Our rack servers need a mains power supply module that can be changed while the server runs; two work side by side and share the load.
The bay and backplane are already fixed, so the module has to fit them.

1. Output: 700 W in all, as 12 V at up to 57 A and 5 V standby at up to 4 A, each within 5%.
2. Mains: 100 to 240 V, 50/60 Hz, by a standard C13 cord with a plug up to 30 mm wide.
3. Bay: 76.6 mm wide and 350 deep; 41 high for the first 70 mm from its mouth, 39 beyond. In use, nothing but the cord stands more than 20 mm outside the mouth.
4. Backplane socket: takes a 1.6 mm board edge, 52 wide, with 19 positions a side at 2.54 mm and a key 2.54 right of centre. The board's mid-plane is 4.8 above the bay floor and its tip 344 behind the mouth.
5. Latch point: a slot in the bay's left wall, 12 long and 10 high, starting 11 behind the mouth and centred 33 above the floor.
6. Swap without tools. One finger releases the module with 15 N or less; a 50 N shove must not break the release.
7. An 80 N pull by hand, latched or free, does no damage.
8. Air enters at the backplane end and leaves at the mouth, at most 20 K warmer. Room air is 0 to 50 °C.
9. Efficiency at full load: at least 87%.
10. Mains safety to IEC 62368-1.
11. Mass: 1.5 kg or less.
12. Volume 60,000 a year; factory cost 60 dollars or less.
13. We assemble and test electronics in house. Our suppliers cover moulding, casting, machining, presswork, laser cutting, extrusion, die-cutting, turning, cold heading, plating, painting, winding and circuit boards.

**Design reasoning**

### What the load and the bay fix

Listed losses of the power semiconductors and wound parts add up to 76 W. I allow 11 W for board copper, small parts and the fan at part speed. That makes 87 W, or 700/787 = 89%. At 100 V the module draws about 7.9 A, within a 10 A C14 inlet.

A boost stage feeds a full bridge and a 24:1 transformer. The 12 V side uses MOSFETs as rectifiers, at 12 W in all. Diodes dropping 0.6 V would lose 57 × 0.6 = 34 W and pull efficiency down to 86.5%, below the target. Further MOSFETs at the output, not drawn, must block reverse current, so that a failed module cannot drag down its partner.

In 50 °C air (1.09 kg/m³), 4.8 l/s carries 87 W with a rise of 16.5 K. At the brief's limit of 87%, or 105 W, the same flow still holds 20 K. I size the air path for 4.8 l/s.

The mechanical cases are an 80 N pull, free or latched, a 60 N push on the inlet as the cord is plugged in, and a 50 N shove on the release.

### A 40 mm fan in a 41 mm bay

A 40 mm fan between two 1 mm sheets needs 42 mm. So the floor and cover are cut away around the fan, and a 0.2 mm film patch closes each opening. The height there is 40.4 mm. The case steps down to 38.5 mm about 67 mm behind the front panel.

| Choice | Alternative | Why it loses |
|---|---|---|
| 40 mm fan through cut-outs | 38 mm fan in a closed case (38.4 inside) | fits, but is a less common size; cost decides |
| Fan at the mouth | Fan at the backplane end | the bay is only 39 high there |
| Steel leaf with a moulded tab | All-plastic spring, 2 mm thick | about 1.2% strain at full stroke, in air near 67 °C; it would relax |
| Catch in the bay's slot | Thumbscrew or cam lever | the bay offers neither a thread nor a ledge |
| Cover on six hooks and two screws | Screws along both seams | more threads and driving time; cost decides |
| 1 mm steel case, about 0.6 kg | 1.5 mm steel | adds 0.3 kg, for about 1.6 kg in all |

The fan is rated 14 l/s free and 750 Pa blocked, so 4.8 l/s is a third of its free flow. The rear grille's 14 slots open about 820 mm² in the end face (5.9 m/s), and the panel's 32 square holes about 790 mm² (6.1 m/s).

### Fan, inlet and release on one face

The panel's flanges are 72 mm apart inside. The fan (40) and the inlet's body (27.2) take 67.2 of that side by side. The lamp, earth stud and release go above the inlet.

The panel is a separate piece riveted between the walls. The fan's cut-out leaves less than half the floor's width to bend a panel from.

### Holding and letting go

The leaf is 0.7 × 8 mm spring steel, with 17.5 mm free between its rivets and the moulded tab. The panel's slot stops the tab after about 5.3 mm at the finger. By then the leaf's end has turned 8.2° (6.4° if it were a stiff arm hinged at its root), on top of 1.5° of preset: 0.169 rad in all.

- Force in the middle of the finger face: 0.169 × 43,400 / 631 = 11.6 N. It is 13 N next to the panel.
- Root stress: about 11.6 × 44.8 / 0.653 = 800 MPa, so the 301 strip has to be rolled to a yield near 1,300 MPa.
- At the stop the tooth lies 0.5 mm inside the wall's outer face.

The tooth stands 1.8 mm proud. A latched pull of 80 N pushes the leaf endwise, about 2.5 mm off its middle: 80 × 2.5 / 0.653 + 80 / 5.6 = 320 MPa. Taken as a free column up to the tooth's front face, 25.5 mm long, it would buckle at π² × 43,400 / (4 × 25.5²) = 165 N, twice the pull.

### A handle that folds round the plug

A fixed handle with finger room would stand out more than 20 mm, so it folds. Swung out, it leaves 27 mm between panel and grip. The strip is 2 × 9 mm. With 80 N at mid-grip and the ends taken as free to turn, stress is (80 × 74 / 4) / 6 = 247 MPa, against 355 for S355.

Folded, the leg clears a 30 mm plug by 1 mm. A plugged-in cord blocks the grip's swing, so the cord comes out first. Wave washers at the pivots hold the handle where it is left.

### Closing the case

The cover drops in 5 mm behind its place and slides forward, so that six feet wedge under catches in the walls. The walls are formed half a degree too far in and spring against the feet. Two countersunk screws stop the cover sliding back.

### Mains inside a steel box

The main board stands 3 mm above the floor's inner face. Soldered leads use up part of that gap, so a 0.25 mm film liner covers the floor and walls, and a second film lines the cover where it lies low over the mains parts. The bulk capacitor is 45 mm long and lies flat, because only about 31.6 mm is free above the board. Two circuit cards stand upright to save board area.

Extruded heat sinks run their fins along the air. The long one carries 27.5 W on about 0.019 m². At an assumed 40 W/m²K that is 36 K above the passing air.

### Pieces and processes at 60,000 a year

| Piece | Material | Process and what it asks |
|---|---|---|
| Base, cover, panel | galvanised DX51D, 1 mm | progressive die: one thickness, reliefs at bends, drawn collars for threads; no finishing |
| Latch leaf | 301 spring steel | progressive die, tumbled; flexes across the grain |
| Release tab | PC-ABS V0 | moulded over the leaf; 1° draft, cored |
| Handle | S355, zinc-plated | progressive die; pivots drilled and tapped after bending |
| Pivot screws | C10C, zinc-plated | cold-headed, thread rolled |
| Heat sinks | 6063-T6 | extruded, sawn, drilled, tapped |
| Liners, patches, labels | PC V0 and PET film | die-cut; the liner also creased |
| Thermal pads | filled silicone | die-cut |
| Boards | FR4, 1.6 mm | etched, drilled, soldered |

One millimetre is the thinnest sheet that takes the clinched standoffs.

Bought parts are the fan, inlet, lamp, wound parts, semiconductors, capacitor, headers, thermistors, earth lug, stud and nut, standoffs, rivets, washers and standard screws.

### Order of assembly

1. Clinch the standoffs and earth stud. Rivet in the panel, then the leaf with its tab.
2. Lay in the liner.
3. Build the sinks and cards, and screw and solder them to the main board.
4. Slide the board in from the rear. It is 72 wide and the catches stand 70.2 apart, so it cannot drop in.
5. Fit the fan, inlet, earth lug and lamp, and plug in the leads.
6. Hook on the cover and drive its screws.
7. Fit the handle, patches and labels, then test.

### Check against the brief

| Need | Verdict |
|---|---|
| 1 Output | to be tested, also with two modules sharing the load; the reverse-blocking MOSFETs must be added first |
| 2 Mains and plug | plug met, 1 mm clear; current to be tested |
| 3 Bay | met: 76.2 over rivet heads, 40.4 and 38.6 high, 346 deep; the tab stands out 17 |
| 4 Socket | met: 1.6 thick, 52 wide, mid-plane at 4.8, tip at 344 |
| 5 Latch slot | met: at least 1.2 mm of hold with the module pushed to the far side |
| 6 Release | 13 N at worst by calculation; shove puts about 21 MPa in the tab's arm, and PC-ABS yields near 40 at 67 °C; leaf life to be tested |
| 7 Pull, 80 N | met by calculation: 247 MPa in the grip, 320 MPa in the leaf, under 20 MPa on the tooth, against the same 40 |
| 8 Air | 16.5 K at 4.8 l/s; flow, and running in 0 and 50 °C air, to be tested |
| 9 Efficiency | 89% estimated; to be tested |
| 10 Safety | to be tested |
| 11 Mass | 1.3 kg estimated; to be weighed |
| 12 Cost | not costed |

Weak spots I accept:

- When mains fails at full load, the bulk capacitor keeps 12 V up for an estimated 15 ms, so the server gets little warning.
- Only film covers the fan's top and bottom, and the patches must be peeled off to change it.
- Fan and inlet are 0.3 mm apart, so the panel's cut-outs need close positions.

design.py (build123d, millimetres) builds the pieces and their assembly, and ends with product, the parts list, where each made piece names the folder of its shop programs. Its other words: bodies: what moves as one, the first standing still; joins: how the copies of a body hold; joints: a tree, each at 0 in the pose drawn; holds_by: the pair that keeps a setting, or hand, or load; stops: copies that meet at the end of a range; cables: drawn only; order: each copy with the way it comes from, and how far; show: about six seconds of the product at work; part_of: the larger machine; limbs: a latch, tab or flap that bends as part of its piece; yearly: how many are made in a year; spec: the ratings, loads, sizes and flows of such a product; turn: leaves its place by turning; tools: tool points with their payload. Part 1 of 2:

FILE: design.py
"""700 W hot-swap server power supply. y runs from the rear grille (0) to the front panel; the latch is at +x."""
from math import cos, radians, sin, sqrt, tan

from build123d import *


WIDTH, LENGTH, REAR_H, FRONT_H = 76, 336, 38.5, 40.4
T, R = 1, 1  # sheet and inner bend radius; 1 is the least that clinched parts take
BEND, RELIEF, TIGHT_R = T + R, 1.2, 0.8  # catches and panel flanges are bent tight
OUT = WIDTH / 2
IN, FLAT = OUT - T, OUT - BEND
SEAM, STEP_Y = 30, 269
GUIDE_L, GUIDE_LOW, GUIDE_TOP = 10, 0.7, 19.5
PIVOT_Y, PIVOT_Z, EAR_R = LENGTH + 8.5, 21, 6
HOOKS_Y, HOOK_L = (66.5, 148.5, 230.5), 16.5  # a hook of the cover and a catch of the base at each; their reliefs are longer
NECK_L, SLIDE, HOOK_LOW, HOOK_OFF, CATCH_X = 7, 5, 25, 0.15, 35.1
# Each hook's foot wedges into the inside radius of its catch. The walls are formed TOE_IN degrees too far,
# so they spring against the feet and draw the skirts down onto the seam
FOOT_Z, TOE_IN = SEAM - T - TIGHT_R + sqrt(TIGHT_R**2 - (TIGHT_R - HOOK_OFF) ** 2), 0.5
SLOTS, SLOT_PITCH, SLOT_W, SLOT_LOW, SLOT_Y, GRILLE_LOW = 14, 5, 3, 18.7, 3.3, 16
COVER_SCREWS, SCREW_TAB = [(10.2, 331), (32.8, 287)], 10
SINK_D, SINK_HOLE, COLLAR_H = 5.6, 4.2, 1.1  # countersinks and tapped collars
RIVET_Y, RIVET_Z, RIVET_HOLE = 331.3, (7.5, 34.5), 2.6
HEAD_SINK, HEAD_CONE, CROWN, TAIL_SINK = 4.8, 120, 0.1, 3.6  # the panel's rivets are sunk at both ends, to pass the bay and the fan
M3_CLEAR, STANDOFF_HOLE = 3.4, 4.2

# Front panel
PANEL_Y, FLANGE_Y = LENGTH - T, 327
FAN_X, FAN_Z, FAN, FAN_L, FAN_PITCH, FAN_HOLE, FAN_SCREW = -15.3, FRONT_H / 2, 40, 28, 32, 3.5, 4  # seat of a standard 40 mm fan
FAN_CUT_X, FAN_CUT_Y = 5.4, 306.5
VENT, VENT_PITCH = 5, 6.2
INLET_X, INLET_Z, INLET_CUT = 18.6, 16, (27.5, 20)
LAMP_X, EARTH_X, LAMP_Z, LAMP_HOLE, LUG_TURN = 18.5, 10.2, 31.5, 4.5, -28

# Latch
LEAF_T, LEAF_W, LEAF_Z, LEAF_RIVETS, RIVET_SINK = 0.7, 8, 33.2, (289, 297), 4
LEAF_LOW, KEYS_Y, KEY_D = LEAF_Z - LEAF_W / 2, (318.4, 321.7), 2.2
TOOTH_Y, TOOTH_PROUD, NOSE_X, NOSE_Y, PLAY = (316.5, 324.5), 1.8, (26.5, 32.5), 331, 0.5
TAB_X, TAB_Y, TAB_Z, TAB_H, TAB_WALL = (25, 34.3), (339.5, 353), 36, 5, 2
LEAF_ROOT, SWING = LEAF_RIVETS[1] + 2, 6.4  # the leaf is free from its front rivet on; at the stop the tooth is 0.5 under the wall's face
LEAF_SET = 1.5  # it is formed so many degrees toward the wall, and pressed flat by its rivets
STOP_X = IN - (IN - NOSE_X[0]) / cos(radians(SWING)) - (LENGTH - LEAF_ROOT) * tan(radians(SWING))

# Handle
HANDLE_T, HANDLE_R, HANDLE_W, HANDLE_LOW = 2, 3, 9, 0.5
HANDLE_RANGE, HEEL_R = (-11.5, 95), 1  # folded, the grip meets the panel; swung out, a heel on the latch side does
HEEL = HEEL_R + (PIVOT_Y - LENGTH - HEEL_R + (HANDLE_W / 2 - HEEL_R) * cos(radians(HANDLE_RANGE[1]))) / sin(radians(HANDLE_RANGE[1]))
WAVE = 0.4  # a wave washer is squeezed from 0.7 to this, and drawn as a flat ring of that height
LEG_X, SHOULDER_D, PIVOT_THREAD, UNDERCUT_D, UNDERCUT_L = IN - WAVE, 4, HANDLE_T, 2.4, 0.4

# Films and labels: width, length and corner radius, and where the middle lies
PATCH_T, LINER_T, LABEL_T = 0.2, 0.25, 0.1
LINER_FOOT, LINER_TOP = 36.8, (34.4, 37)  # its walls lean in, and pass unbroken inside the hooks and catches
ROOF, ROOF_AT = (72, 220, 2), (0, 157)  # insulates the cover from the mains side
PATCH, PATCH_AT = (42, 29.2, 0.8), (-15.9, 321.4)
RATING, RATING_AT = (60, 116.5, 0.8), (0, 160.7)
BARCODE, BARCODE_AT = (25, 35, 2), (-17.5, 237)
SERIAL, SERIAL_AT = (30, 7.4, 1.5), (15, 98.2)
SEAL, SEAL_Y = (12.4, 35.5, 1.5), 236

BOARD_W, BOARD_L, BOARD_T, BOARD_Z = 72, 302, 1.6, 4
DECK = BOARD_Z + BOARD_T
EDGE_W, EDGE_L, PITCH, KEY_X, KEY_W = 52, 8, 2.54, -2.54, 1.6
BOARD_SCREWS = [(-31.5, 4.8), (31.5, 4.8), (-28, 133), (31.5, 155), (-28, 296), (31.5, 274), (-27.5, 85), (13, 79)]
WASHER_T = 0.4  # toothed washers lock the screws, and bond the Y capacitors' land and the earth lug to the case

# Upright cards (x of the back or face at -x, first y, length) and their headers; each stands on its edge in a bead of epoxy
CARD_H, HEADER_Z, HEADER_OFF, CONTROL_PITCH = 29, 3.5, 2.5, 2
CONTROL, STANDBY = (-33.6, 10, 68), (32, 77, 72)
CONTROL_NETS = "PSON PWOK SDA SCL SHARE A0 A1 KILL SENSE +5VSB IMON VOUT TACH PWM TEMP HOT1 HOT2 BUSOK LAMP RELAY GND GND VAUX VAUX GD GC GB GA CTA CTB"
CONTROL_PINS = [4 + CONTROL_PITCH * n for n in range(31) if n != 12]  # the fan's feed passes through the empty place
STANDBY_NETS = "VAUX VAUX GND GND BUS LEDA LEDK PGND VINS RTN PFCG"
STANDBY_PINS = [3 + PITCH * n for n in (0, 1, 2, 3, 15, 21, 22, 23, 24, 25, 26)]
FLYBACK_AT = (22, 12)  # on the standby card

# Heat sinks (x of the face, first y) and the devices' places along them
WEB, SINK_H, FIN_L, WING_L, FIN_T, PAD_T, DEVICE_Z = 5, 30.5, 10.5, 9, 1.4, 0.3, 16
SHORT_FINS, LONG_FINS = (5, 5.5, 0), (7, 4.5, 2)  # how many, their pitch, and how many also reach over the devices
FOOT_THREAD, FOOT_DRILL, RUN_OUT = 7.5, 9, 1
SHORT_L, SHORT_HOLES, SHORT_FEET = 52, (6.5, 19.5, 32.5, 45.5), (13, 39)
LONG_L, LONG_HOLES, LONG_FEET = 86, (6.5, 19.5, 32.5, 57), (13, 68)
OUTPUT_SINK, BRIDGE_SINK, BOOST_SINK = (18, 22), (-2.5, 107), (18, 162)
TAB_T, LEAD_OFF, LEAD_STAGGER, LUG_T, LUG_REACH = 2.7, 2.6, 3.6, 0.7, 6.2
RECTIFIER_LEADS, RECTIFIER_HOLE = [(-LEAD_OFF, y) for y in (12.5, 2.5, -5, -12.5)], 1.6

# Wound parts, bulk capacitor and plugs on the main board
OUTPUT_CHOKE, TRANSFORMER, RESONANT_CHOKE, CURRENT_SENSE = (-6, 39.5), (-8, 67), (-8.5, 98.8), (-25.5, 97)
GATE_DRIVES, LINE_CHOKES = [(-25.5, 120), (-25.5, 146)], [(2.5, 274), (2.5, 245)]
BULK, BULK_D, BULK_L, BOOST_CHOKE = (-15, 163), 30, 45, (-7, 225)  # 5 stays free before the can's vent
BULK_LEADS, BULK_HOLE = [(5, 0), (-5, 0)], 2
HEAVY_LEAD, CHOKE_LEADS = 1.8, [(-6.5, 5), (-2, -5), (-10.5, 5), (2, -5), (-2.5, 5), (6, -5)]
TRANSFORMER_LEADS = [*[(x, -15) for x in (-13, -9, -5, 1, 5, 9.5, 13.5)], (5, 15), (-5, 15)]
MAINS_PLUG, FAN_PLUG, LAMP_PLUG, SENSOR_PLUG = (22, 296), (-32.3, 287), (-32.5, 272), (11.5, 86)

UP = (Align.CENTER, Align.CENTER, Align.MIN)
DOWN = (Align.CENTER, Align.CENTER, Align.MAX)


def outline(*corners):
    """A face from its corners, each (u, v) or (u, v, radius)."""
    with BuildSketch() as sketch:
        Polygon(*[corner[:2] for corner in corners], align=None)
        for u, v, radius in (corner for corner in corners if any(corner[2:])):
            fillet(sketch.vertices().sort_by_distance((u, v))[0], radius)
    return sketch.sketch


def window(u0, u1, v0, v1, radius=0):
    return outline((u0, v0, radius), (u1, v0, radius), (u1, v1, radius), (u0, v1, radius))


def bent(*points, t=T, r=R):
    """The section of a bent sheet, from the corners of its middle line."""
    ways = [(Vector(b) - Vector(a)).normalized() for a, b in zip(points, points[1:])]
    skins = {1: [], -1: []}
    for point, before, after in zip(points, ways[:1] + ways, ways + ways[-1:]):
        turn = before.cross(after).Z
        for side, skin in skins.items():
            corner = Vector(point) + Vector(0, 0, side * t / 2).cross(before + after) / (1 + before.dot(after))
            skin.append((corner.X, corner.Y, 0 if before is after else r if turn * side > 0 else r + t))
    return outline(*skins[-1], *reversed(skins[1]))


def across(y):
    """The x-z plane at y; it extrudes toward the rear."""
    return Plane.XZ.offset(-y)


def collar():
    """A drawn collar with its M3 thread, hanging under z = 0."""
    with BuildPart() as ring:
        Cylinder(1.5 + T / 2, COLLAR_H, align=DOWN)
    return ring.part


def wall_outline(side):
    """One wall of the base in (y, z), from the rear guide ear over the top to the handle's ear."""
    corners = [(0, BEND), (-RELIEF, BEND), (-RELIEF, GUIDE_LOW, 0.5), (-GUIDE_L, GUIDE_LOW, 2), (-GUIDE_L, GUIDE_TOP, 2), (0, GUIDE_TOP, 1.5), (0, SEAM, 0.5)]
    root = SEAM - T - TIGHT_R - 0.5
    for y in HOOKS_Y:
        corners += [(y + NECK_L + RELIEF, SEAM), (y + NECK_L + RELIEF, root), (y + HOOK_L, root), (y + HOOK_L, SEAM)]
    corners += [(STEP_Y - 0.5, SEAM), (STEP_Y - 0.5, REAR_H - 0.5, 1), (STEP_Y + 2, FRONT_H, 1)]
    if side > 0:
        y0, y1 = (COVER_SCREWS[1][1] + s * (SCREW_TAB / 2 + RELIEF) for s in (-1, 1))
        corners += [(y0, FRONT_H), (y0, FRONT_H - T - BEND - 0.5), (y1, FRONT_H - T - BEND - 0.5), (y1, FRONT_H)]
    top, low, tip = PIVOT_Z + EAR_R, PIVOT_Z - EAR_R, PIVOT_Y + EAR_R
    return outline(*corners, (LENGTH, FRONT_H, 1), (LENGTH, top, 1), (tip, top, EAR_R - 0.1), (tip, low, EAR_R - 0.1), (LENGTH, low, 1), (LENGTH, BEND))


def make_base():
    mid = OUT - T / 2
    with BuildPart() as base:
        with BuildSketch(across(LENGTH)):
            add(bent((-mid, BEND + 1), (-mid, T / 2), (mid, T / 2), (mid, BEND + 1)))
        extrude(amount=LENGTH)
        with BuildSketch():  # the fan hangs through the floor
            add(window(-OUT - 5, FAN_CUT_X, FAN_CUT_Y, LENGTH + 5, 1))
        extrude(amount=BEND, mode=Mode.SUBTRACT)
        for side in (-1, 1):
            with BuildSketch(Plane.YZ.offset(side * mid)):
                add(wall_outline(side))
            extrude(amount=T / 2, both=True)
            with BuildSketch(*[across(y + HOOK_L - RELIEF) for y in HOOKS_Y]):  # catches for the cover's hooks
                add(bent((side * mid, SEAM - BEND - 1), (side * mid, SEAM - T / 2), (side * CATCH_X, SEAM - T / 2), r=TIGHT_R))
            extrude(amount=HOOK_L - NECK_L - 3 * RELIEF)
            with Locations(Plane((side * OUT, PIVOT_Y, PIVOT_Z), z_dir=(side, 0, 0))):
                CounterSinkHole(SINK_HOLE / 2, SINK_D / 2, T, 90)
        x, y = COVER_SCREWS[1]
        with BuildSketch(across(y + SCREW_TAB / 2)):  # tab for a cover screw
            add(bent((mid, FRONT_H - T - BEND - 1), (mid, FRONT_H - 1.5 * T), (x - 4, FRONT_H - 1.5 * T)))
        extrude(amount=SCREW_TAB)
        with Locations((x, y, FRONT_H - 2 * T)):
            add(collar())
            Hole(1.5, 2)
        with Locations([Plane((side * OUT, RIVET_Y, z), z_dir=(side, 0, 0)) for side in (-1, 1) for z in RIVET_Z]):
            CounterSinkHole(RIVET_HOLE / 2, HEAD_SINK / 2, T, HEAD_CONE)
        with BuildSketch(Plane.YZ.offset(IN)):  # the latch's window, and its rivets, flush for the bay
            add(window(TOOTH_Y[0] - PLAY, TOOTH_Y[1] + PLAY + 0.3, LEAF_LOW - PLAY, LEAF_LOW + LEAF_W + PLAY, 0.5))
        extrude(amount=T, mode=Mode.SUBTRACT)
        with Locations([Plane((OUT, y, LEAF_Z), z_dir=(1, 0, 0)) for y in LEAF_RIVETS]):
            CounterSinkHole(RIVET_HOLE / 2, RIVET_SINK / 2, T, 90)
        with Locations([(x, y, T) for x, y in BOARD_SCREWS]):
            Hole(STANDOFF_HOLE / 2, T)
    return base.part


def make_cover():
    mid, top, edge, root = OUT - T / 2, REAR_H - T / 2, IN - 0.3, SEAM + 3.2
    skirt_end, rise, hook = STEP_Y - 1, FRONT_H - REAR_H, mid - T - HOOK_OFF
    with BuildPart() as cover:
        with BuildSketch(Plane.YZ):  # grille, top and raised front
            add(bent((T / 2, SEAM), (T / 2, top), (STEP_Y + 1, top), (STEP_Y + 1 + rise, top + rise), (LENGTH, top + rise)))
        extrude(amount=FLAT, both=True)
        with BuildSketch(Plane.YZ.offset(FLAT), Plane.YZ.offset(-edge)):  # the raised front reaches out to the walls
            add(window(STEP_Y + 4, LENGTH, FRONT_H - T, FRONT_H))
        extrude(amount=edge - FLAT)
        with BuildSketch(across(T)):  # and so does the grille
            add(outline((-edge, GRILLE_LOW, 1.5), (edge, GRILLE_LOW, 1.5), (edge, REAR_H - BEND - RELIEF), (-edge, REAR_H - BEND - RELIEF)))
        extrude(amount=T)
        for side in (-1, 1):
            with BuildSketch(across(skirt_end)):
                add(bent((side * (FLAT - 1), top), (side * mid, top), (side * mid, SEAM)))
            extrude(amount=skirt_end - BEND - 0.5)
            with BuildSketch(Plane.YZ.offset(side * mid)):
                for y in HOOKS_Y:
                    add(window(y, y + NECK_L + RELIEF, SEAM, root))
            extrude(amount=T, both=True, mode=Mode.SUBTRACT)
            for y in HOOKS_Y:  # a hook steps inside the wall, and its foot rides under the catch on a ramp
                with BuildSketch(across(y + NECK_L)):
                    add(bent((side * mid, root + 1), (side * mid, root - 0.9), (side * hook, root - 2.8), (side * hook, HOOK_LOW + 1)))
                extrude(amount=NECK_L - RELIEF)
                with BuildSketch(Plane.YZ.offset(side * hook)):
                    toe = y + NECK_L + SLIDE + 1.8
                    add(outline((y + RELIEF, FOOT_Z), (y + RELIEF, HOOK_LOW, 1), (toe, HOOK_LOW, 1), (toe, FOOT_Z - 0.8, 0.5), (toe - 2.5, FOOT_Z)))
                extrude(amount=T / 2, both=True)
        with BuildSketch(across(SLOT_Y)):
            with Locations((0, REAR_H + 5)), GridLocations(SLOT_PITCH, 0, SLOTS, 1):
                SlotOverall(2 * (REAR_H + 5 - SLOT_LOW), SLOT_W, rotation=90)
        extrude(amount=SLOT_Y, mode=Mode.SUBTRACT)
        with BuildSketch(Plane.XY.offset(REAR_H)):
            with Locations((0, SLOT_Y)), GridLocations(SLOT_PITCH, 0, SLOTS, 1):
                Circle(SLOT_W / 2)
            add(window(-OUT - 5, FAN_CUT_X, FAN_CUT_Y, LENGTH + 5, 1))
        extrude(amount=rise, both=True, mode=Mode.SUBTRACT)
        with Locations([(x, y, FRONT_H) for x, y in COVER_SCREWS]):
            CounterSinkHole(SINK_HOLE / 2, SINK_D / 2, T, 90)
    return cover.part


def make_panel():
    mid, top, (x, y) = IN - T / 2, FRONT_H - T, COVER_SCREWS[0]
    tab_w, flat, lip = 2 * (x - FAN_CUT_X - 0.6), IN - T - TIGHT_R, PATCH_T + 0.1
    vents = [at for at in GridLocations(VENT_PITCH, VENT_PITCH, 6, 6) if at.position.length < FAN / 2]
    with BuildPart() as panel:
        with BuildSketch(Plane.XY.offset(BEND + 0.5)):
            add(bent((-mid, FLANGE_Y), (-mid, LENGTH - T / 2), (mid, LENGTH - T / 2), (mid, FLANGE_Y), r=TIGHT_R))
        extrude(amount=top - BEND - 2)
        with BuildSketch(across(LENGTH)):
            add(window(-flat, flat, T, top, 0.5))
            add(window(-flat, FAN_CUT_X - 0.6 - RELIEF, lip, FRONT_H - lip, 0.5))  # before the fan it reaches from patch to patch
        extrude(amount=T)
        with BuildSketch(across(LENGTH)):
            with Locations((FAN_X, FAN_Z)):
                with Locations(vents):
                    RectangleRounded(VENT, VENT, 0.6)
            with Locations((INLET_X, INLET_Z)):
                RectangleRounded(*INLET_CUT, 1.5)
            with Locations((LAMP_X, LAMP_Z)):
                Circle(LAMP_HOLE / 2)
            with Locations((EARTH_X, LAMP_Z)):
                Circle(1.5)
            add(window(STOP_X, NOSE_X[1] + PLAY, TAB_Z - TAB_H / 2 - PLAY, top + 1, 0.5))  # the latch's slot; its inner end is the stop
            add(window(x - tab_w / 2 - RELIEF, x + tab_w / 2 + RELIEF, top - BEND - 0.5, top + 1))
        extrude(amount=T, mode=Mode.SUBTRACT)
        with BuildSketch(Plane.YZ.offset(x)):  # tab for a cover screw
            add(bent((LENGTH - T / 2, top - BEND - 1), (LENGTH - T / 2, top - T / 2), (y - 4, top - T / 2)))
        extrude(amount=tab_w / 2, both=True)
        with Locations((x, y, top - T)):
            add(collar())
            Hole(1.5, 2)
        with Locations(Plane((FAN_X, LENGTH, FAN_Z), (1, 0, 0), (0, 1, 0))), GridLocations(FAN_PITCH, FAN_PITCH, 2, 2):
            CounterSinkHole(SINK_HOLE / 2, SINK_D / 2, T, 90)
        with Locations([Plane((side * (IN - T), RIVET_Y, z), z_dir=(-side, 0, 0)) for side in (-1, 1) for z in RIVET_Z]):
            CounterSinkHole(RIVET_HOLE / 2, TAIL_SINK / 2, T, 90)
    return panel.part


def make_leaf():
    with BuildPart() as leaf:
        with BuildSketch(Plane.YZ.offset(IN)):
            add(window(LEAF_RIVETS[0] - LEAF_W / 2, TOOTH_Y[1] - 0.8, LEAF_LOW, LEAF_LOW + LEAF_W, 1))
            with Locations([(y, LEAF_Z) for y in LEAF_RIVETS]):
                Circle(RIVET_HOLE / 2, mode=Mode.SUBTRACT)
            with Locations([(y, LEAF_Z) for y in KEYS_Y]):  # the tab's plastic flows through these
                Circle(KEY_D / 2, mode=Mode.SUBTRACT)
        extrude(amount=-LEAF_T)
    return leaf.part


def drafted(face, height):
    """A block that tapers from the tab's parting plane, up or down."""
    with BuildPart() as block:
        with BuildSketch(Plane.XY.offset(TAB_Z)):
            add(face)
        extrude(amount=height)
        draft(block.faces().sort_by(Axis.Z)[1:-1], Plane((0, 0, TAB_Z), z_dir=(0, 0, height)), 1)
    return block.part


def make_tab():
    """One stiff lever on the end of the leaf: the tooth, an arm through the panel's slot, and the finger's tab."""
    (x0, x1), (y0, y1), (n0, n1), (t0, t1) = TAB_X, TAB_Y, NOSE_X, TOOTH_Y
    back, crest = IN - LEAF_T - TAB_WALL, OUT + TOOTH_PROUD
    arm = outline((back - 1, t0 + 1, 0.8), (back + 1.5, t0 + 1, 0.8), (back + 1.5, t1 + 1, 2), (n1, NOSE_Y, 3), (n1, y0, 0.6), (x1, y0, 1), (x1, y1 - 5, 2),
                  (x0 + 5.5, y1 - 3, 4), (x0 + 3.2, y1, 1.8), (x0, y1, 1.8), (x0, y0, 0.8), (n0, y0, 0.6), (n0, NOSE_Y, 3))
    tooth = outline((back, t0, 0.5), (OUT - 0.1, t0, 0.3), (crest, t1 - 1.2, 1), (crest, t1, 0.2), (back, t1))  # a ramp for the bay's wall, and a square face that catches
    with BuildPart() as tab:
        add(drafted(arm, TAB_H / 2))
        fillet(tab.edges().group_by(Axis.Z)[-1], 0.4)
        mirror(about=Plane.XY.offset(TAB_Z))
        for z in (LEAF_LOW, LEAF_LOW + LEAF_W):
            add(drafted(tooth, z - TAB_Z))
        with BuildSketch(Plane.XY.offset(TAB_Z - TAB_H / 2)):  # cored from below
            add(arm)
            offset(amount=-TAB_WALL - 0.7)
            offset(amount=0.7)
        extrude(amount=TAB_H - TAB_WALL, mode=Mode.SUBTRACT)
        fillet(tab.edges(Select.LAST).group_by(Axis.Z)[-1], 0.5)
        add(make_leaf(), mode=Mode.SUBTRACT)
    return tab.part


def make_handle():
    """About its pivot, folded down."""
    grip, leg, low = OUT - HANDLE_T / 2, LEG_X - HANDLE_T / 2, HANDLE_LOW + HANDLE_T / 2 - PIVOT_Z
    half = [(leg, HANDLE_W / 2), (leg, -EAR_R - 1.2), (grip, -EAR_R - 5.6), (grip, low)]
    with BuildPart() as handle:
        with BuildSketch(Plane.XZ):
            add(bent(*half, *[(-x, z) for x, z in reversed(half)], t=HANDLE_T, r=HANDLE_R))
        extrude(amount=HANDLE_W / 2, both=True)
        with BuildSketch(Plane.YZ):
            add(window(-HANDLE_W, HANDLE_W, 0, HANDLE_W))
            Circle(HANDLE_W / 2, mode=Mode.SUBTRACT)
        extrude(amount=OUT, both=True, mode=Mode.SUBTRACT)
        with BuildSketch(Plane.YZ.offset(leg)):  # the heel
            add(outline((HANDLE_W / 2, 0), (HANDLE_W / 2, HEEL, HEEL_R), (0.5, HEEL, 1.5), (-3, 0)))
        extrude(amount=HANDLE_T / 2, both=True)
        with Locations(Plane.YZ):
            Hole(1.5)  # M3
    return handle.part


def cross(span):
    """The section of a cross recess."""
    with BuildSketch() as arms:
        Rectangle(span, 0.8)
        Rectangle(0.8, span)
    return arms.sketch

def make_pivot_screw():
    head, shoulder = SINK_D / 2 - 0.05, T + WAVE
    with BuildPart() as screw:
        with BuildSketch(Plane.XZ):
            Polygon((0, 0), (head, 0), (SHOULDER_D / 2, SHOULDER_D / 2 - head), (SHOULDER_D / 2, -shoulder), (UNDERCUT_D / 2, -shoulder),
                    (UNDERCUT_D / 2, -shoulder - UNDERCUT_L), (1.5, -shoulder - UNDERCUT_L), (1.5, -shoulder - PIVOT_THREAD), (0, -shoulder - PIVOT_THREAD), align=None)
        revolve(axis=Axis.Z)
        extrude(cross(2.8), amount=-1, mode=Mode.SUBTRACT)
    return screw.part


def make_plate(w, length, radius, t=LABEL_T):
    with BuildPart() as plate:
        with BuildSketch():
            RectangleRounded(w, length, radius)
        extrude(amount=t)
    return plate.part


def make_patch():
    return make_plate(*PATCH, PATCH_T)


def make_cover_liner():
    return make_plate(*ROOF, LINER_T)


def make_rating_label():
    return make_plate(*RATING)


def make_barcode_label():
    return make_plate(*BARCODE)


def make_serial_label():
    return make_plate(*SERIAL)


def make_warranty_label():
    return make_plate(*SEAL)


def make_liner():
    floor, (x, top) = T + LINER_T / 2, LINER_TOP
    with BuildPart() as liner:
        with BuildSketch(across(BOARD_L + 3)):
            add(bent((-x, top), (-LINER_FOOT, floor), (LINER_FOOT, floor), (x, top), t=LINER_T, r=1))
        extrude(amount=BOARD_L + 3 - 1.2)
        with BuildSketch(Plane.YZ):  # room for the latch and the cover screw's tab
            add(window(COVER_SCREWS[1][1] - SCREW_TAB / 2 - 1, LENGTH, LEAF_LOW - 1, FRONT_H, 1))
        extrude(amount=OUT, both=True, mode=Mode.SUBTRACT)
        with BuildSketch(Plane.XY.offset(T)):
            with Locations(BOARD_SCREWS[2:]):
                Circle(2.4)
            for x, y in BOARD_SCREWS[:2]:
                with Locations((x, 0)):
                    SlotCenterToCenter(2 * y, 4.8, rotation=90)
        extrude(amount=LINER_T, mode=Mode.SUBTRACT)
    return liner.part


def sink_section(fins, pitch, wings):
    def comb(root, tip, count):
        tops = [SINK_H - n * pitch for n in range(count)]
        return [corner for top in tops for corner in ((root, top, 0.5), (tip, top, 0.6), (tip, top - FIN_T, 0.6), (root, top - FIN_T, 0.5))][1:]

    front = comb(0, -WING_L, wings) or [(0, SINK_H, 0.5)]
    return outline(*front, (0, 0, 0.5), (WEB, 0, 0.5), *reversed(comb(WEB, WEB + FIN_L, fins)))


def make_sink(fins, length, holes, feet):
    """The devices lie on x = 0 and the board on z = 0; the fins run with the air."""
    with BuildPart() as sink:
        with BuildSketch(across(length)):
            add(sink_section(*fins))
        extrude(amount=length)
        with Locations([Plane((0, y, DEVICE_Z), z_dir=(-1, 0, 0)) for y in holes]):
            Hole(1.5, WEB + RUN_OUT)  # M3
            Hole(1.25, WEB + 2 * RUN_OUT)
        with Locations([(WEB / 2, y, 0) for y in feet]):
            Cylinder(1.5, FOOT_THREAD, align=UP, mode=Mode.SUBTRACT)  # M3
            Cylinder(1.25, FOOT_DRILL, align=UP, mode=Mode.SUBTRACT)
    return sink.part


def make_short_sink():
    return make_sink(SHORT_FINS, SHORT_L, SHORT_HOLES, SHORT_FEET)


def make_long_sink():
    return make_sink(LONG_FINS, LONG_L, LONG_HOLES, LONG_FEET)


def make_pad(length, holes):
    with BuildPart() as pad:
        with BuildSketch(Plane.YZ):
            add(window(0, length, 1, DEVICE_Z + 8.2, 1))
            with Locations([(y, DEVICE_Z) for y in holes]):
                Circle(M3_CLEAR / 2, mode=Mode.SUBTRACT)
        extrude(amount=-PAD_T)
    return pad.part


def make_short_pad():
    return make_pad(SHORT_L, SHORT_HOLES)


def make_long_pad():
    return make_pad(LONG_L, LONG_HOLES)


def along(sink, places, dx=0):
    return [(sink[0] + dx, sink[1] + y) for y in places]


SINK_FEET = along(OUTPUT_SINK, SHORT_FEET, WEB / 2) + along(BRIDGE_SINK, SHORT_FEET, WEB / 2) + along(BOOST_SINK, LONG_FEET, WEB / 2)
OUTPUT_FETS, BRIDGE_FETS = along(OUTPUT_SINK, SHORT_HOLES, -PAD_T), along(BRIDGE_SINK, SHORT_HOLES, -PAD_T)
BOOST_DIODE, *BOOST_FETS, RECTIFIER = along(BOOST_SINK, LONG_HOLES, -PAD_T)
DEVICES = [*OUTPUT_FETS, *BRIDGE_FETS, BOOST_DIODE, *BOOST_FETS, RECTIFIER]
SENSED = [BRIDGE_FETS[0], BOOST_FETS[1]]  # a thermistor's lug lies under these devices' screws


def make_main_board():
    x, edge, k0, k1 = BOARD_W / 2, EDGE_W / 2, KEY_X - KEY_W / 2, KEY_X + KEY_W / 2
    with BuildPart() as board:
        with BuildSketch():
            add(outline((-x, 0, 1), (-edge, 0, 0.6), (-edge, -EDGE_L, 1), (k0, -EDGE_L, 0.6), (k0, -0.6, 0.7), (k1, -0.6, 0.7), (k1, -EDGE_L, 0.6),
                        (edge, -EDGE_L, 1), (edge, 0, 0.6), (x, 0, 1), (x, BOARD_L, 1), (-x, BOARD_L, 1)))
            with Locations(BOARD_SCREWS + SINK_FEET):
                Circle(1.6, mode=Mode.SUBTRACT)
            for at, leads, hole in ((OUTPUT_CHOKE, CHOKE_LEADS, HEAVY_LEAD), (TRANSFORMER, TRANSFORMER_LEADS, HEAVY_LEAD),
                                    (BULK, BULK_LEADS, BULK_HOLE), (RECTIFIER, RECTIFIER_LEADS, RECTIFIER_HOLE)):
                with Locations(at), Locations(leads):
                    Circle(hole / 2, mode=Mode.SUBTRACT)
        extrude(amount=BOARD_T)
    return board.part


def make_card(x0, x1):
    with BuildPart() as card:
        extrude(window(x0, x1, 0, CARD_H, 1), amount=BOARD_T)
    return card.part


def make_control_card():
    return make_card(0, CONTROL[2])


def make_standby_card():
    return make_card(-STANDBY[2], 0)


# Bought parts, to their catalogue outlines
# Windings, washers' teeth, clinched heads and the pins that pass through a board are left off
def make_fan_frame():
    """The outlet lies on z = 0, the inlet at +z."""
    with BuildPart() as frame:
        with BuildSketch():
            RectangleRounded(FAN, FAN, 3)
            Circle(19, mode=Mode.SUBTRACT)
            with GridLocations(FAN_PITCH, FAN_PITCH, 2, 2):
                Circle(FAN_HOLE / 2, mode=Mode.SUBTRACT)
        extrude(amount=FAN_L)
        with BuildSketch():
            Circle(10)
            Rectangle(39, 1.5)
            Rectangle(1.5, 39)
        extrude(amount=6)
    return frame.part


def make_fan_rotor():
    with BuildPart() as rotor:
        with Locations((0, 0, 6.4)):
            Cylinder(10, FAN_L - 7, align=UP)
        fillet(rotor.edges().sort_by(Axis.Z)[-1], 2)
        with Locations((0, 0, 17)), PolarLocations(13.2, 5):
            Box(8.6, 0.9, 18, rotation=(38, 0, 0))
    return rotor.part


def make_inlet():
    """IEC 60320 C14: the flange seats on z = 0, and the earth pin, at +y, stands 3 further out."""
    w, h = INLET_CUT
    with BuildPart() as inlet:
        with BuildSketch():
            RectangleRounded(31, 24, 2)
        extrude(amount=3)
        with BuildSketch():
            RectangleRounded(w - 0.3, h - 0.3, 1.8)
        extrude(amount=-16)
        with BuildSketch(Plane.XY.offset(3)):
            add(outline((-12.2, -8.2, 2), (12.2, -8.2, 2), (12.2, 3.3), (7.3, 8.2), (-7.3, 8.2), (-12.2, 3.3)))
        extrude(amount=-18, mode=Mode.SUBTRACT)
        for x, y, length in ((-7, -2, 12), (7, -2, 12), (0, 2, 15)):
            with Locations((x, y, -15)):
                Box(2, 4, length, align=UP)
                Box(0.8, 6.3, 9, align=DOWN)
        with BuildSketch(Plane.YZ):  # snaps
            for side in (-1, 1):
                add(outline((side * (h / 2 - 0.5), -T - 0.05), (side * (h / 2 + 0.6), -T - 0.05), (side * (h / 2 - 0.5), -7)))
        extrude(amount=3, both=True)
    return inlet.part


def make_lamp():
    with BuildPart() as lamp:
        Cylinder(3, 1, align=UP)
        Cylinder(LAMP_HOLE / 2 - 0.1, 9, align=DOWN)
        with BuildSketch(Plane.XZ):  # snaps
            for side in (-1, 1):
                add(outline((side * 1.8, -T - 0.05), (side * (LAMP_HOLE / 2 + 0.35), -T - 0.05), (side * 1.8, -6)))
        extrude(amount=0.6, both=True)
        with Locations((0, 0, 0.8)):
            Sphere(1.5)
    return lamp.part


def make_washer(bore, outside, t):
    with BuildPart() as washer:
        Cylinder(outside / 2, t, align=UP)
        Hole(bore / 2)
    return washer.part


def make_lug():
    """A ring with its barrel turned up along the screw; a wire is crimped in it, or a thermistor potted."""
    with BuildPart() as lug:
        with BuildSketch():
            Circle(2.8)
            Rectangle(6.5, 3, align=(Align.MIN, Align.CENTER))
            Circle(1.6, mode=Mode.SUBTRACT)
        extrude(amount=LUG_T)
        with Locations((LUG_REACH, 0)):
            Cylinder(1.5, 8, align=UP)
    return lug.part


def make_nut():
    with BuildPart() as nut:
        with BuildSketch():
            RegularPolygon(2.75, 6, major_radius=False)
            Circle(1.5, mode=Mode.SUBTRACT)
        extrude(amount=2.4)
    return nut.part


def make_stud():
    with BuildPart() as stud:
        Cylinder(1.5, 8, align=UP)
    return stud.part


def make_pan_screw(length, head=2.4):
    with BuildPart() as screw:
        Cylinder(2.8, head, align=UP)
        fillet(screw.edges().sort_by(Axis.Z)[-1], 0.55 * head)
        Cylinder(1.5, length, align=DOWN)
        with BuildSketch(Plane.XY.offset(head)):
            add(cross(3))
        extrude(amount=-1.4, mode=Mode.SUBTRACT)
    return screw.part


def make_flat_screw(d, length):
    with BuildPart() as screw:
        Cone(SINK_HOLE / 2 - 0.2, SINK_D / 2, 0.9, align=DOWN)
        Cylinder(d / 2, length, align=DOWN)
        extrude(cross(2.8), amount=-0.8, mode=Mode.SUBTRACT)
    return screw.part


def make_leaf_rivet():
    """As set: the head is countersunk under z = 0, the tail rolled over behind the leaf."""
    grip = T + LEAF_T
    with BuildPart() as rivet:
        with BuildSketch(Plane.XZ):
            Polygon((0, 0), (RIVET_SINK / 2, 0), (1.25, 1.25 - RIVET_SINK / 2), (1.25, -grip), (1.9, -grip), (1.7, -grip - 0.5),
                    (0.9, -grip - 0.5), (0.9, 0.5 - grip), (0, 0.5 - grip), align=None)
        revolve(axis=Axis.Z)
    return rivet.part


def make_panel_rivet():
    """As set: the oval head lies down in the wall's countersink, and the tail is flared into the flange's."""
    grip, tail = 2 * T, TAIL_SINK / 2
    rim, neck = ((r, (r - HEAD_SINK / 2) / tan(radians(HEAD_CONE / 2))) for r in (HEAD_SINK / 2 - 0.3, 1.25))
    with BuildPart() as rivet:
        with BuildSketch(Plane.XZ):
            with BuildLine():
                Polyline(rim, neck, (1.25, tail - 1.25 - grip), (tail, -grip), (1.2, -grip), (0.8, 0.8 - grip), (0, 0.8 - grip), (0, CROWN))
                TangentArc((0, CROWN), rim, tangent=(1, 0))
            make_face()
        revolve(axis=Axis.Z)
    return rivet.part


def make_device(width, low, top, leads):
    """An insulated power package with its back on x = 0; leads are (y, how far it is cranked forward)."""
    with BuildPart() as device:
        with BuildSketch(Plane.XZ):
            Polygon((0, low), (0, top), (-TAB_T, top), (-TAB_T, DEVICE_Z - 3.2), (-4.6, DEVICE_Z - 3.2), (-4.6, low), align=None)
        extrude(amount=width / 2, both=True)
        with Locations(Plane((0, 0, DEVICE_Z), z_dir=(1, 0, 0))):
            Hole(1.6)
        for y, crank in leads:
            with BuildSketch(across(y)):
                add(bent((-LEAD_OFF, low + 1), (-LEAD_OFF, low - 1.5), (-LEAD_OFF - crank, low - 1.5), (-LEAD_OFF - crank, 0), t=0.5, r=0.3) if crank
                    else window(-LEAD_OFF - 0.25, -LEAD_OFF + 0.25, 0, low))
            extrude(amount=0.4, both=True)
            with Locations((-LEAD_OFF - crank, y)):
                Cone(1.2, 0.5, 0.8, align=UP)  # solder
    return device.part


def make_toroid(d, bore, length):
    """A wound ring, standing on its base across the air."""
    with BuildPart() as toroid:
        with BuildSketch(Plane.XZ):
            with Locations((0, d / 2 + 1)):
                Circle(d / 2)
                Circle(bore / 2, mode=Mode.SUBTRACT)
        extrude(amount=length / 2, both=True)
        fillet(toroid.edges().filter_by(GeomType.CIRCLE), (d - bore) / 5)
        Box(d - 2, length, 2, align=UP)
    return toroid.part


def make_transformer(w, length, h):
    """A ferrite frame round its taped coil, on a pin base."""
    with BuildPart() as transformer:
        Box(w, length, 2, align=UP)
        Box(w, 0.5 * length, h, align=UP)
        with Locations((0, 0, 0.2 * h)):
            Cylinder(0.42 * min(w, length), 0.65 * h, align=UP)
    return transformer.part


def make_bulk_capacitor():
    """Laid flat, with its leads bent down at y = 0."""
    with BuildPart() as can:
        with BuildSketch(across(3)):
            with Locations((0, BULK_D / 2)):
                Circle(BULK_D / 2)
        extrude(amount=-BULK_L)
        fillet(can.edges().filter_by(GeomType.CIRCLE), 1.5)
        with BuildSketch(*[Plane.YZ.offset(x) for x, _ in BULK_LEADS]):
            add(bent((4, BULK_D / 2), (0, BULK_D / 2), (0, 0)))
        extrude(amount=0.5, both=True)
    return can.part


def make_header(pins, pitch=PITCH):
    """A right-angle header: the card's face is x = 0, the main board z = 0."""
    half = pitch / 8
    with BuildPart() as header:
        with Locations((HEADER_OFF, (pins[0] + pins[-1]) / 2)):
            Box(pitch, pins[-1] - pins[0] + pitch, 1.5, align=UP)
        with BuildSketch(*[across(y) for y in pins]):
            Polygon((0, HEADER_Z - half), (HEADER_OFF - half, HEADER_Z - half), (HEADER_OFF - half, 1), (HEADER_OFF + half, 1), (HEADER_OFF + half, HEADER_Z + half), (0, HEADER_Z + half), align=None)
        extrude(amount=half, both=True)
    return header.part


def on_board(xy, z=0):
    return Pos(*xy, DECK + z)


def on_tab(device):
    return on_board(device, DEVICE_Z) * Pos(-TAB_T, 0) * Rot(0, -90, 0)


def on_panel(x, z, y=LENGTH, way=1):
    return Location(Plane((x, y, z), (1, 0, 0), (0, way, 0)))


def on_wall(side, y, z, x=OUT):
    return Location(Plane((side * x, y, z), z_dir=(side, 0, 0)))


CONTROL_PLACE = Location(Plane((CONTROL[0], CONTROL[1], DECK), (0, 1, 0), (1, 0, 0)))
STANDBY_PLACE = Location(Plane((STANDBY[0] + BOARD_T, STANDBY[1], DECK), (0, -1, 0), (-1, 0, 0)))

if __name__ == "__main__":
    patch, rivet, leaf_rivet, screw = make_patch(), make_panel_rivet(), make_leaf_rivet(), make_pan_screw(8)
    short_sink, short_pad, pivot, flat_screw = make_short_sink(), make_short_pad(), make_pivot_screw(), make_flat_screw(3, 4)
    lock_washer, wave_washer, standoff = make_washer(3.2, 6, WASHER_T), make_washer(4.2, 8, WAVE), make_washer(3, STANDOFF_HOLE, BOARD_Z)
    board_screw, foot_screw, fan_screw, lug = make_pan_screw(5), make_pan_screw(8, 1.2), make_flat_screw(FAN_SCREW, 10), make_lug()
    fet = make_device(10, 4, DEVICE_Z + 3.3, [(PITCH, 0), (0, LEAD_STAGGER), (-PITCH, 0)])
    line_choke, gate_drive = make_toroid(24, 10, 16), make_transformer(16, 16, 12)
    fan_place = on_panel(FAN_X, FAN_Z, PANEL_Y, -1)
    assembly = Compound(children=[
        Location() * make_base(),  # Base-1
        Location() * make_cover(),  # Cover-1
        Location() * make_panel(),  # Front panel-1
        Location() * make_leaf(),  # Latch leaf-1
        Location() * make_tab(),  # Release tab-1
        Pos(0, PIVOT_Y, PIVOT_Z) * make_handle(),  # Handle-1
        *[on_wall(side, PIVOT_Y, PIVOT_Z) * pivot for side in (-1, 1)],  # Pivot screw
        *[on_wall(side, PIVOT_Y, PIVOT_Z, LEG_X) * wave_washer for side in (-1, 1)],  # Wave washer
        *[on_wall(side, RIVET_Y, z) * rivet for side in (-1, 1) for z in RIVET_Z],  # Panel rivet
        *[on_wall(1, y, LEAF_Z) * leaf_rivet for y in LEAF_RIVETS],  # Leaf rivet
        *[Pos(x, y, FRONT_H) * flat_screw for x, y in COVER_SCREWS],  # Cover screw
        *[Pos(*PATCH_AT, z) * patch for z in (FRONT_H - PATCH_T, 0)],  # Fan patch
        Pos(*RATING_AT, REAR_H) * make_rating_label(),  # Rating label-1
        Pos(*BARCODE_AT, REAR_H) * make_barcode_label(),  # Barcode label-1
        Pos(*SERIAL_AT, REAR_H) * make_serial_label(),  # Serial label-1
        Pos(-OUT, SEAL_Y, SEAM) * Rot(0, -90, 0) * make_warranty_label(),  # Warranty label-1
        fan_place * make_fan_frame(),  # Fan frame-1
        fan_place * make_fan_rotor(),  # Fan rotor-1
        *[on_panel(FAN_X, FAN_Z) * at * fan_screw for at in GridLocations(FAN_PITCH, FAN_PITCH, 2, 2)],  # Fan screw
        on_panel(INLET_X, INLET_Z) * make_inlet(),  # Mains inlet-1
        on_panel(LAMP_X, LAMP_Z) * make_lamp(),  # Status lamp-1
        on_panel(EARTH_X, LAMP_Z, LENGTH, -1) * make_stud(),  # Earth stud-1
        on_panel(EARTH_X, LAMP_Z, PANEL_Y - WASHER_T, -1) * Rot(0, 0, LUG_TURN) * lug,  # Earth lug-1
        on_panel(EARTH_X, LAMP_Z, PANEL_Y - WASHER_T - LUG_T, -1) * make_nut(),  # Earth nut-1
        Location() * make_liner(),  # Liner-1
        Pos(*ROOF_AT, REAR_H - T - LINER_T) * make_cover_liner(),  # Cover liner-1
        Pos(0, 0, BOARD_Z) * make_main_board(),  # Main board-1
        *[Pos(*at) * standoff for at in BOARD_SCREWS],  # Standoff
        *[on_board(at) * lock_washer for at in BOARD_SCREWS],  # Toothed washer
        on_panel(EARTH_X, LAMP_Z, PANEL_Y, -1) * lock_washer,  # Toothed washer-9
        *[on_board(at, WASHER_T) * board_screw for at in BOARD_SCREWS],  # Board screw
        *[on_board(at) * short_sink for at in (OUTPUT_SINK, BRIDGE_SINK)],  # Short heat sink
        on_board(BOOST_SINK) * make_long_sink(),  # Long heat sink-1
        *[on_board(at) * short_pad for at in (OUTPUT_SINK, BRIDGE_SINK)],  # Short thermal pad
        on_board(BOOST_SINK) * make_long_pad(),  # Long thermal pad-1
        *[on_board(at) * fet for at in OUTPUT_FETS],  # Rectifier MOSFET
        *[on_board(at) * fet for at in BRIDGE_FETS],  # Bridge MOSFET
        *[on_board(at) * fet for at in BOOST_FETS],  # Boost MOSFET
        on_board(BOOST_DIODE) * make_device(10, 4, DEVICE_Z + 3.3, [(PITCH, 0), (-PITCH, 0)]),  # Boost diode-1
        on_board(RECTIFIER) * make_device(30, 4, DEVICE_Z + 8, [(y, 0) for _, y in RECTIFIER_LEADS]),  # Mains rectifier-1
        *[on_tab(at) * lug for at in SENSED],  # Sink thermistor
        *[on_tab(at) * Pos(0, 0, LUG_T if at in SENSED else 0) * screw for at in DEVICES],  # Sink screw
        *[Pos(*at, BOARD_Z) * Rot(180, 0, 0) * foot_screw for at in SINK_FEET],  # Foot screw
        *[on_board(at) * line_choke for at in LINE_CHOKES],  # Line choke
        on_board(BOOST_CHOKE) * make_toroid(29, 10, 18),  # Boost choke-1
        on_board(BULK) * make_bulk_capacitor(),  # Bulk capacitor-1
        *[on_board(at) * gate_drive for at in GATE_DRIVES],  # Gate transformer
        on_board(CURRENT_SENSE) * make_transformer(15, 11, 12),  # Current transformer-1
        on_board(RESONANT_CHOKE) * make_transformer(15, 15, 16),  # Resonant choke-1
        on_board(TRANSFORMER) * make_transformer(32, 34, 28),  # Main transformer-1
        on_board(OUTPUT_CHOKE) * make_toroid(27, 10, 16),  # Output choke-1
        CONTROL_PLACE * make_control_card(),  # Control card-1
        on_board((CONTROL[0] + BOARD_T, CONTROL[1])) * make_header(CONTROL_PINS, CONTROL_PITCH),  # Control header-1
        STANDBY_PLACE * make_standby_card(),  # Standby card-1
        on_board(STANDBY[:2]) * Rot(0, 0, 180) * make_header([-y for y in reversed(STANDBY_PINS)]),  # Standby header-1
        STANDBY_PLACE * Pos(-FLYBACK_AT[0], FLYBACK_AT[1], BOARD_T) * Rot(0, 0, 90) * make_transformer(20, 20, 15),  # Standby transformer-1
    ])

SHEET = {"material": "galvanised steel DX51D", "finish": "zinc steel"}
FAN_NAME = "fan 40 x 40 x 28, 12 V 12 W, 30 CFM 750 Pa, four-wire, ball bearings"


def made(name, material, finish, **more):
    return {name: {"folder": name.lower().replace(" ", "_"), "material": material, "finish": finish, **more}}


def bought(name, sold_as, material, finish, grams, **more):
    return {name: {"bought": sold_as, "material": material, "finish": finish, "grams": grams, **more}}


def copies(name, last, first=1):
    return [f"{name}-{n}" for n in range(first, last + 1)]


def thread(male, start, end):
    return {"male": male, "d": 3, "pitch": 0.5, "from": start, "to": end}


def put(names, way, travel):
    return {"put": names, "from": way, "travel": travel}


def lead(d, finish, *stations):
    return {"d": d, "finish": finish, "through": [["frame", list(at), way] for at, way in stations]}


LEFT, RIGHT, REAR, FRONT, BELOW, ABOVE = [-1, 0, 0], [1, 0, 0], [0, -1, 0], [0, 1, 0], [0, 0, -1], [0, 0, 1]
TABS_Y = LENGTH - 24
BARRELS = [(x - TAB_T - 8, y, DECK + DEVICE_Z + LUG_REACH) for x, y in SENSED]
ON_SINKS = {"Short heat sink-1": (["Short thermal pad-1"], copies("Rectifier MOSFET", 4)),
            "Short heat sink-2": (["Short thermal pad-2"], copies("Bridge MOSFET", 4), ["Sink thermistor-1"]),
            "Long heat sink-1": (["Long thermal pad-1"], ["Boost diode-1", *copies("Boost MOSFET", 2), "Mains rectifier-1"], ["Sink thermistor-2"])}

WOUND = [*copies("Line choke", 2), "Boost choke-1", "Bulk capacitor-1", *copies("Gate transformer", 2), "Current transformer-1",
         "Resonant choke-1", "Main transformer-1", "Output choke-1"]
TOP_LABELS = ["Rating label-1", "Barcode label-1", "Serial label-1"]
CARDS = ["Control card-1", "Standby card-1"]

product = {
    "name": "700 W hot-swap server power supply",
    "yearly": 60000,
    "part_of": "rack server",
    "pieces": {
        **made("Base", **SHEET), **made("Cover", **SHEET), **made("Front panel", **SHEET),
        **made("Latch leaf", "stainless spring steel 301", "stainless steel", flexible=True),
        **made("Release tab", "PC-ABS V0", "#6b3338 plastic"),
        **made("Handle", "structural steel S355", "zinc steel", threads=[thread(False, [s * LEG_X, 0, 0], [s * (LEG_X - HANDLE_T), 0, 0]) for s in (-1, 1)]),
        **made("Pivot screw", "cold-heading steel C10C", "zinc steel", threads=[thread(True, [0, 0, -T - WAVE - UNDERCUT_L], [0, 0, -T - WAVE - PIVOT_THREAD])]),
        **made("Fan patch", "PC V0", "#3a3b3d plastic", flexible=True),
        **made("Liner", "PC V0", "black plastic", flexible=True), **made("Cover liner", "PC V0", "black plastic", flexible=True),
        **made("Rating label", "PET", "white plastic"), **made("Barcode label", "PET", "white plastic"),
        **made("Serial label", "PET", "white plastic"), **made("Warranty label", "PET", "#dcdddf plastic"),
        **made("Short heat sink", "aluminium 6063-T6", "aluminium"), **made("Long heat sink", "aluminium 6063-T6", "aluminium"),
        **made("Short thermal pad", "silicone", "grey rubber"), **made("Long thermal pad", "silicone", "grey rubber"),  # ceramic-filled, on glass cloth
        **made("Main board", "FR4", "green plastic"), **made("Control card", "FR4", "green plastic"), **made("Standby card", "FR4", "green plastic"),
        **bought("Fan frame", FAN_NAME, "pbt, glass-filled", "black plastic", 30),
        **bought("Fan rotor", FAN_NAME, "pbt, glass-filled", "dark grey plastic", 22),
        **bought("Mains inlet", "IEC appliance inlet C14, 10 A 250 V, snap-in, 1 mm panel", "pa6", "black plastic", 11),
        **bought("Status lamp", "panel LED 3 mm, green, 2 V 10 mA, in snap-in holder", "pc", "green plastic", 1),
        **bought("Earth lug", "crimp ring terminal M3, right-angle, 1.5 mm2", "copper", "tin", 0.6),
        **bought("Toothed washer", "toothed lock washer DIN 6797 M3", "spring steel", "zinc steel", 0.06),
        **bought("Cover screw", "undercut countersunk screw M3 x 4, cross recess, thread lock", "steel", "nickel", 0.3, threads=[thread(True, [0, 0, -0.9], [0, 0, -4])]),
        **bought("Foot screw", "wafer-head screw M3 x 8, head 1.2 high, cross recess, thread lock", "steel", "zinc steel", 0.5, threads=[thread(True, [0, 0, 0], [0, 0, -8])]),
        **bought("Wave washer", "wave spring washer 4.2 x 8 x 0.2, one wave, free height 0.7, 14 N at 0.4", "stainless spring steel 301", "stainless steel", 0.06),
        **bought("Sink thermistor", "thermistor NTC 10k in an M3 ring lug, reinforced insulation, sleeved leads", "copper", "tin", 0.6),
        **bought("Fan screw", "thread-forming fan screw 4 x 10, undercut flat head 5.6, cross recess", "steel", "nickel", 1,
                 threads=[{**thread(True, [0, 0, -0.9], [0, 0, -10]), "d": FAN_SCREW, "pitch": -1.4}]),
        **bought("Panel rivet", "semi-tubular rivet 2.5 x 3, oval countersunk head, steel, grips 2", "steel", "nickel", 0.1, set=True),
        **bought("Leaf rivet", "semi-tubular rivet 2.5 x 3, countersunk head, steel, grips 1.7", "steel", "nickel", 0.1, set=True),
        **bought("Mains rectifier", "bridge rectifier GBJ2506, 25 A 600 V, loss 13.5 W", "epoxy", "black plastic", 7),
        **bought("Boost MOSFET", "MOSFET 600 V 125 mOhm, TO-220 insulated, loss 5 W", "epoxy", "black plastic", 2),
        **bought("Boost diode", "silicon carbide diode 600 V 10 A, TO-220 insulated, loss 4 W", "epoxy", "black plastic", 2),
        **bought("Bridge MOSFET", "MOSFET 500 V 190 mOhm, fast body diode, TO-220 insulated, loss 3 W", "epoxy", "black plastic", 2),
        **bought("Rectifier MOSFET", "MOSFET 100 V 3 mOhm, TO-220 insulated, loss 3 W", "epoxy", "black plastic", 2),
        **bought("Line choke", "common-mode choke 2 x 2 mH, 10 A, ring 24 x 16, loss 1.5 W", "ferrite and copper", "copper", 22),
        **bought("Boost choke", "PFC choke 330 uH, 10 A, ring 29 x 18, loss 6 W", "powder core and copper", "copper", 55),
        **bought("Output choke", "choke 2.2 uH, 60 A, ring 27 x 16, loss 4 W", "powder core and copper", "copper", 45),
        **bought("Resonant choke", "choke 10 uH, 4 A, RM6, loss 1.5 W", "ferrite and copper", "dark grey plastic", 10),
        **bought("Main transformer", "transformer PQ32/25, 24:1:1, 700 W, reinforced insulation, loss 9 W", "ferrite and copper", "#d8b830 plastic", 95),
        **bought("Gate transformer", "gate-drive transformer 1:1:1, reinforced insulation", "ferrite and copper", "#d8b830 plastic", 5),
        **bought("Current transformer", "current-sense transformer 1:100, reinforced insulation", "ferrite and copper", "black plastic", 3),
        **bought("Standby transformer", "flyback transformer EF20, 13 V 25 W, with bias winding, loss 1 W", "ferrite and copper", "#d8b830 plastic", 16),
        **bought("Bulk capacitor", "electrolytic capacitor 470 uF 450 V, 30 x 45, 105 C", "aluminium", "#2a2420 plastic", 48),
        **bought("Control header", "right-angle pin header 2.0, 31 places, 30 pins", "brass in nylon", "black plastic", 2),
        **bought("Standby header", "right-angle pin header 2.54, 27 places, 11 pins", "brass in nylon", "black plastic", 1.5),
        "Standoff": {"bought": "STANDOFF M3x4"}, "Earth stud": {"bought": "STUD M3x8"}, "Earth nut": {"bought": "ISO4032 M3"},
        "Board screw": {"bought": "ISO7045 M3x5", "finish": "nickel"}, "Sink screw": {"bought": "ISO7045 M3x8"}},
    "bodies": {"frame": [], "handle": ["Handle-1", *copies("Pivot screw", 2), *copies("Wave washer", 2)], "rotor": ["Fan rotor-1"]},
    "joins": [
        *[[name, "Base-1", "press"] for name in copies("Standoff", 8)],  # standoffs and stud are clinched
        ["Earth stud-1", "Front panel-1", "press"], ["Status lamp-1", "Front panel-1", "snap"], ["Mains inlet-1", "Front panel-1", "snap"],
        *[[name, "Front panel-1", "stake"] for name in copies("Panel rivet", 4)], *[[name, "Latch leaf-1", "stake"] for name in copies("Leaf rivet", 2)],
        ["Release tab-1", "Latch leaf-1", "overmould"], ["Liner-1", "Base-1", "glue"], ["Cover liner-1", "Cover-1", "glue"],
        *[[name, "Handle-1", "glue"] for name in copies("Pivot screw", 2)],  # thread lock, here and in the heat sinks
        *[[name, sink, "glue"] for n, sink in enumerate(ON_SINKS) for name in copies("Sink screw", 4 * n + 4, 4 * n + 1) + copies("Foot screw", 2 * n + 2, 2 * n + 1)],
        *[[name, "Fan frame-1", "glue"] for name in copies("Fan patch", 2)],
        *[[name, "Cover-1", "glue"] for name in [*TOP_LABELS, "Warranty label-1"]], ["Warranty label-1", "Base-1", "glue"],
        *[[name, "Main board-1", "solder"] for name in [*WOUND, "Control header-1", "Standby header-1"]],
        *[[name, "Main board-1", "solder"] for layers in ON_SINKS.values() for name in layers[1]],
        *[[name, "Main board-1", "glue"] for name in ("Bulk capacitor-1", "Boost choke-1", "Main transformer-1", "Output choke-1", *CARDS)],
        ["Control header-1", "Control card-1", "solder"], ["Standby header-1", "Standby card-1", "solder"], ["Standby transformer-1", "Standby card-1", "solder"]],
    "joints": [
        {"name": "handle", "type": "hinge", "on": "frame", "moves": "handle", "at": [0, PIVOT_Y, PIVOT_Z], "axis": RIGHT, "range": list(HANDLE_RANGE),
         "holds_by": ["Wave washer-1", "Base-1"]},
        {"name": "fan", "type": "hinge", "on": "frame", "moves": "rotor", "at": [FAN_X, PANEL_Y, FAN_Z], "axis": FRONT}],
    "limbs": [{"name": "latch", "of": "Latch leaf-1", "box": [[IN - 2, LEAF_ROOT, LEAF_LOW - 1], [OUT, TOOTH_Y[1], FRONT_H]],
               "at": [IN, LEAF_ROOT, LEAF_Z], "axis": ABOVE, "range": [0, SWING], "with": ["Release tab-1"]}],
    "stops": [{"joint": "latch", "at": SWING, "between": ["Release tab-1", "Front panel-1"]},
              {"joint": "handle", "at": HANDLE_RANGE[0], "between": ["Handle-1", "Front panel-1"]},
              {"joint": "handle", "at": HANDLE_RANGE[1], "between": ["Handle-1", "Front panel-1"]}],
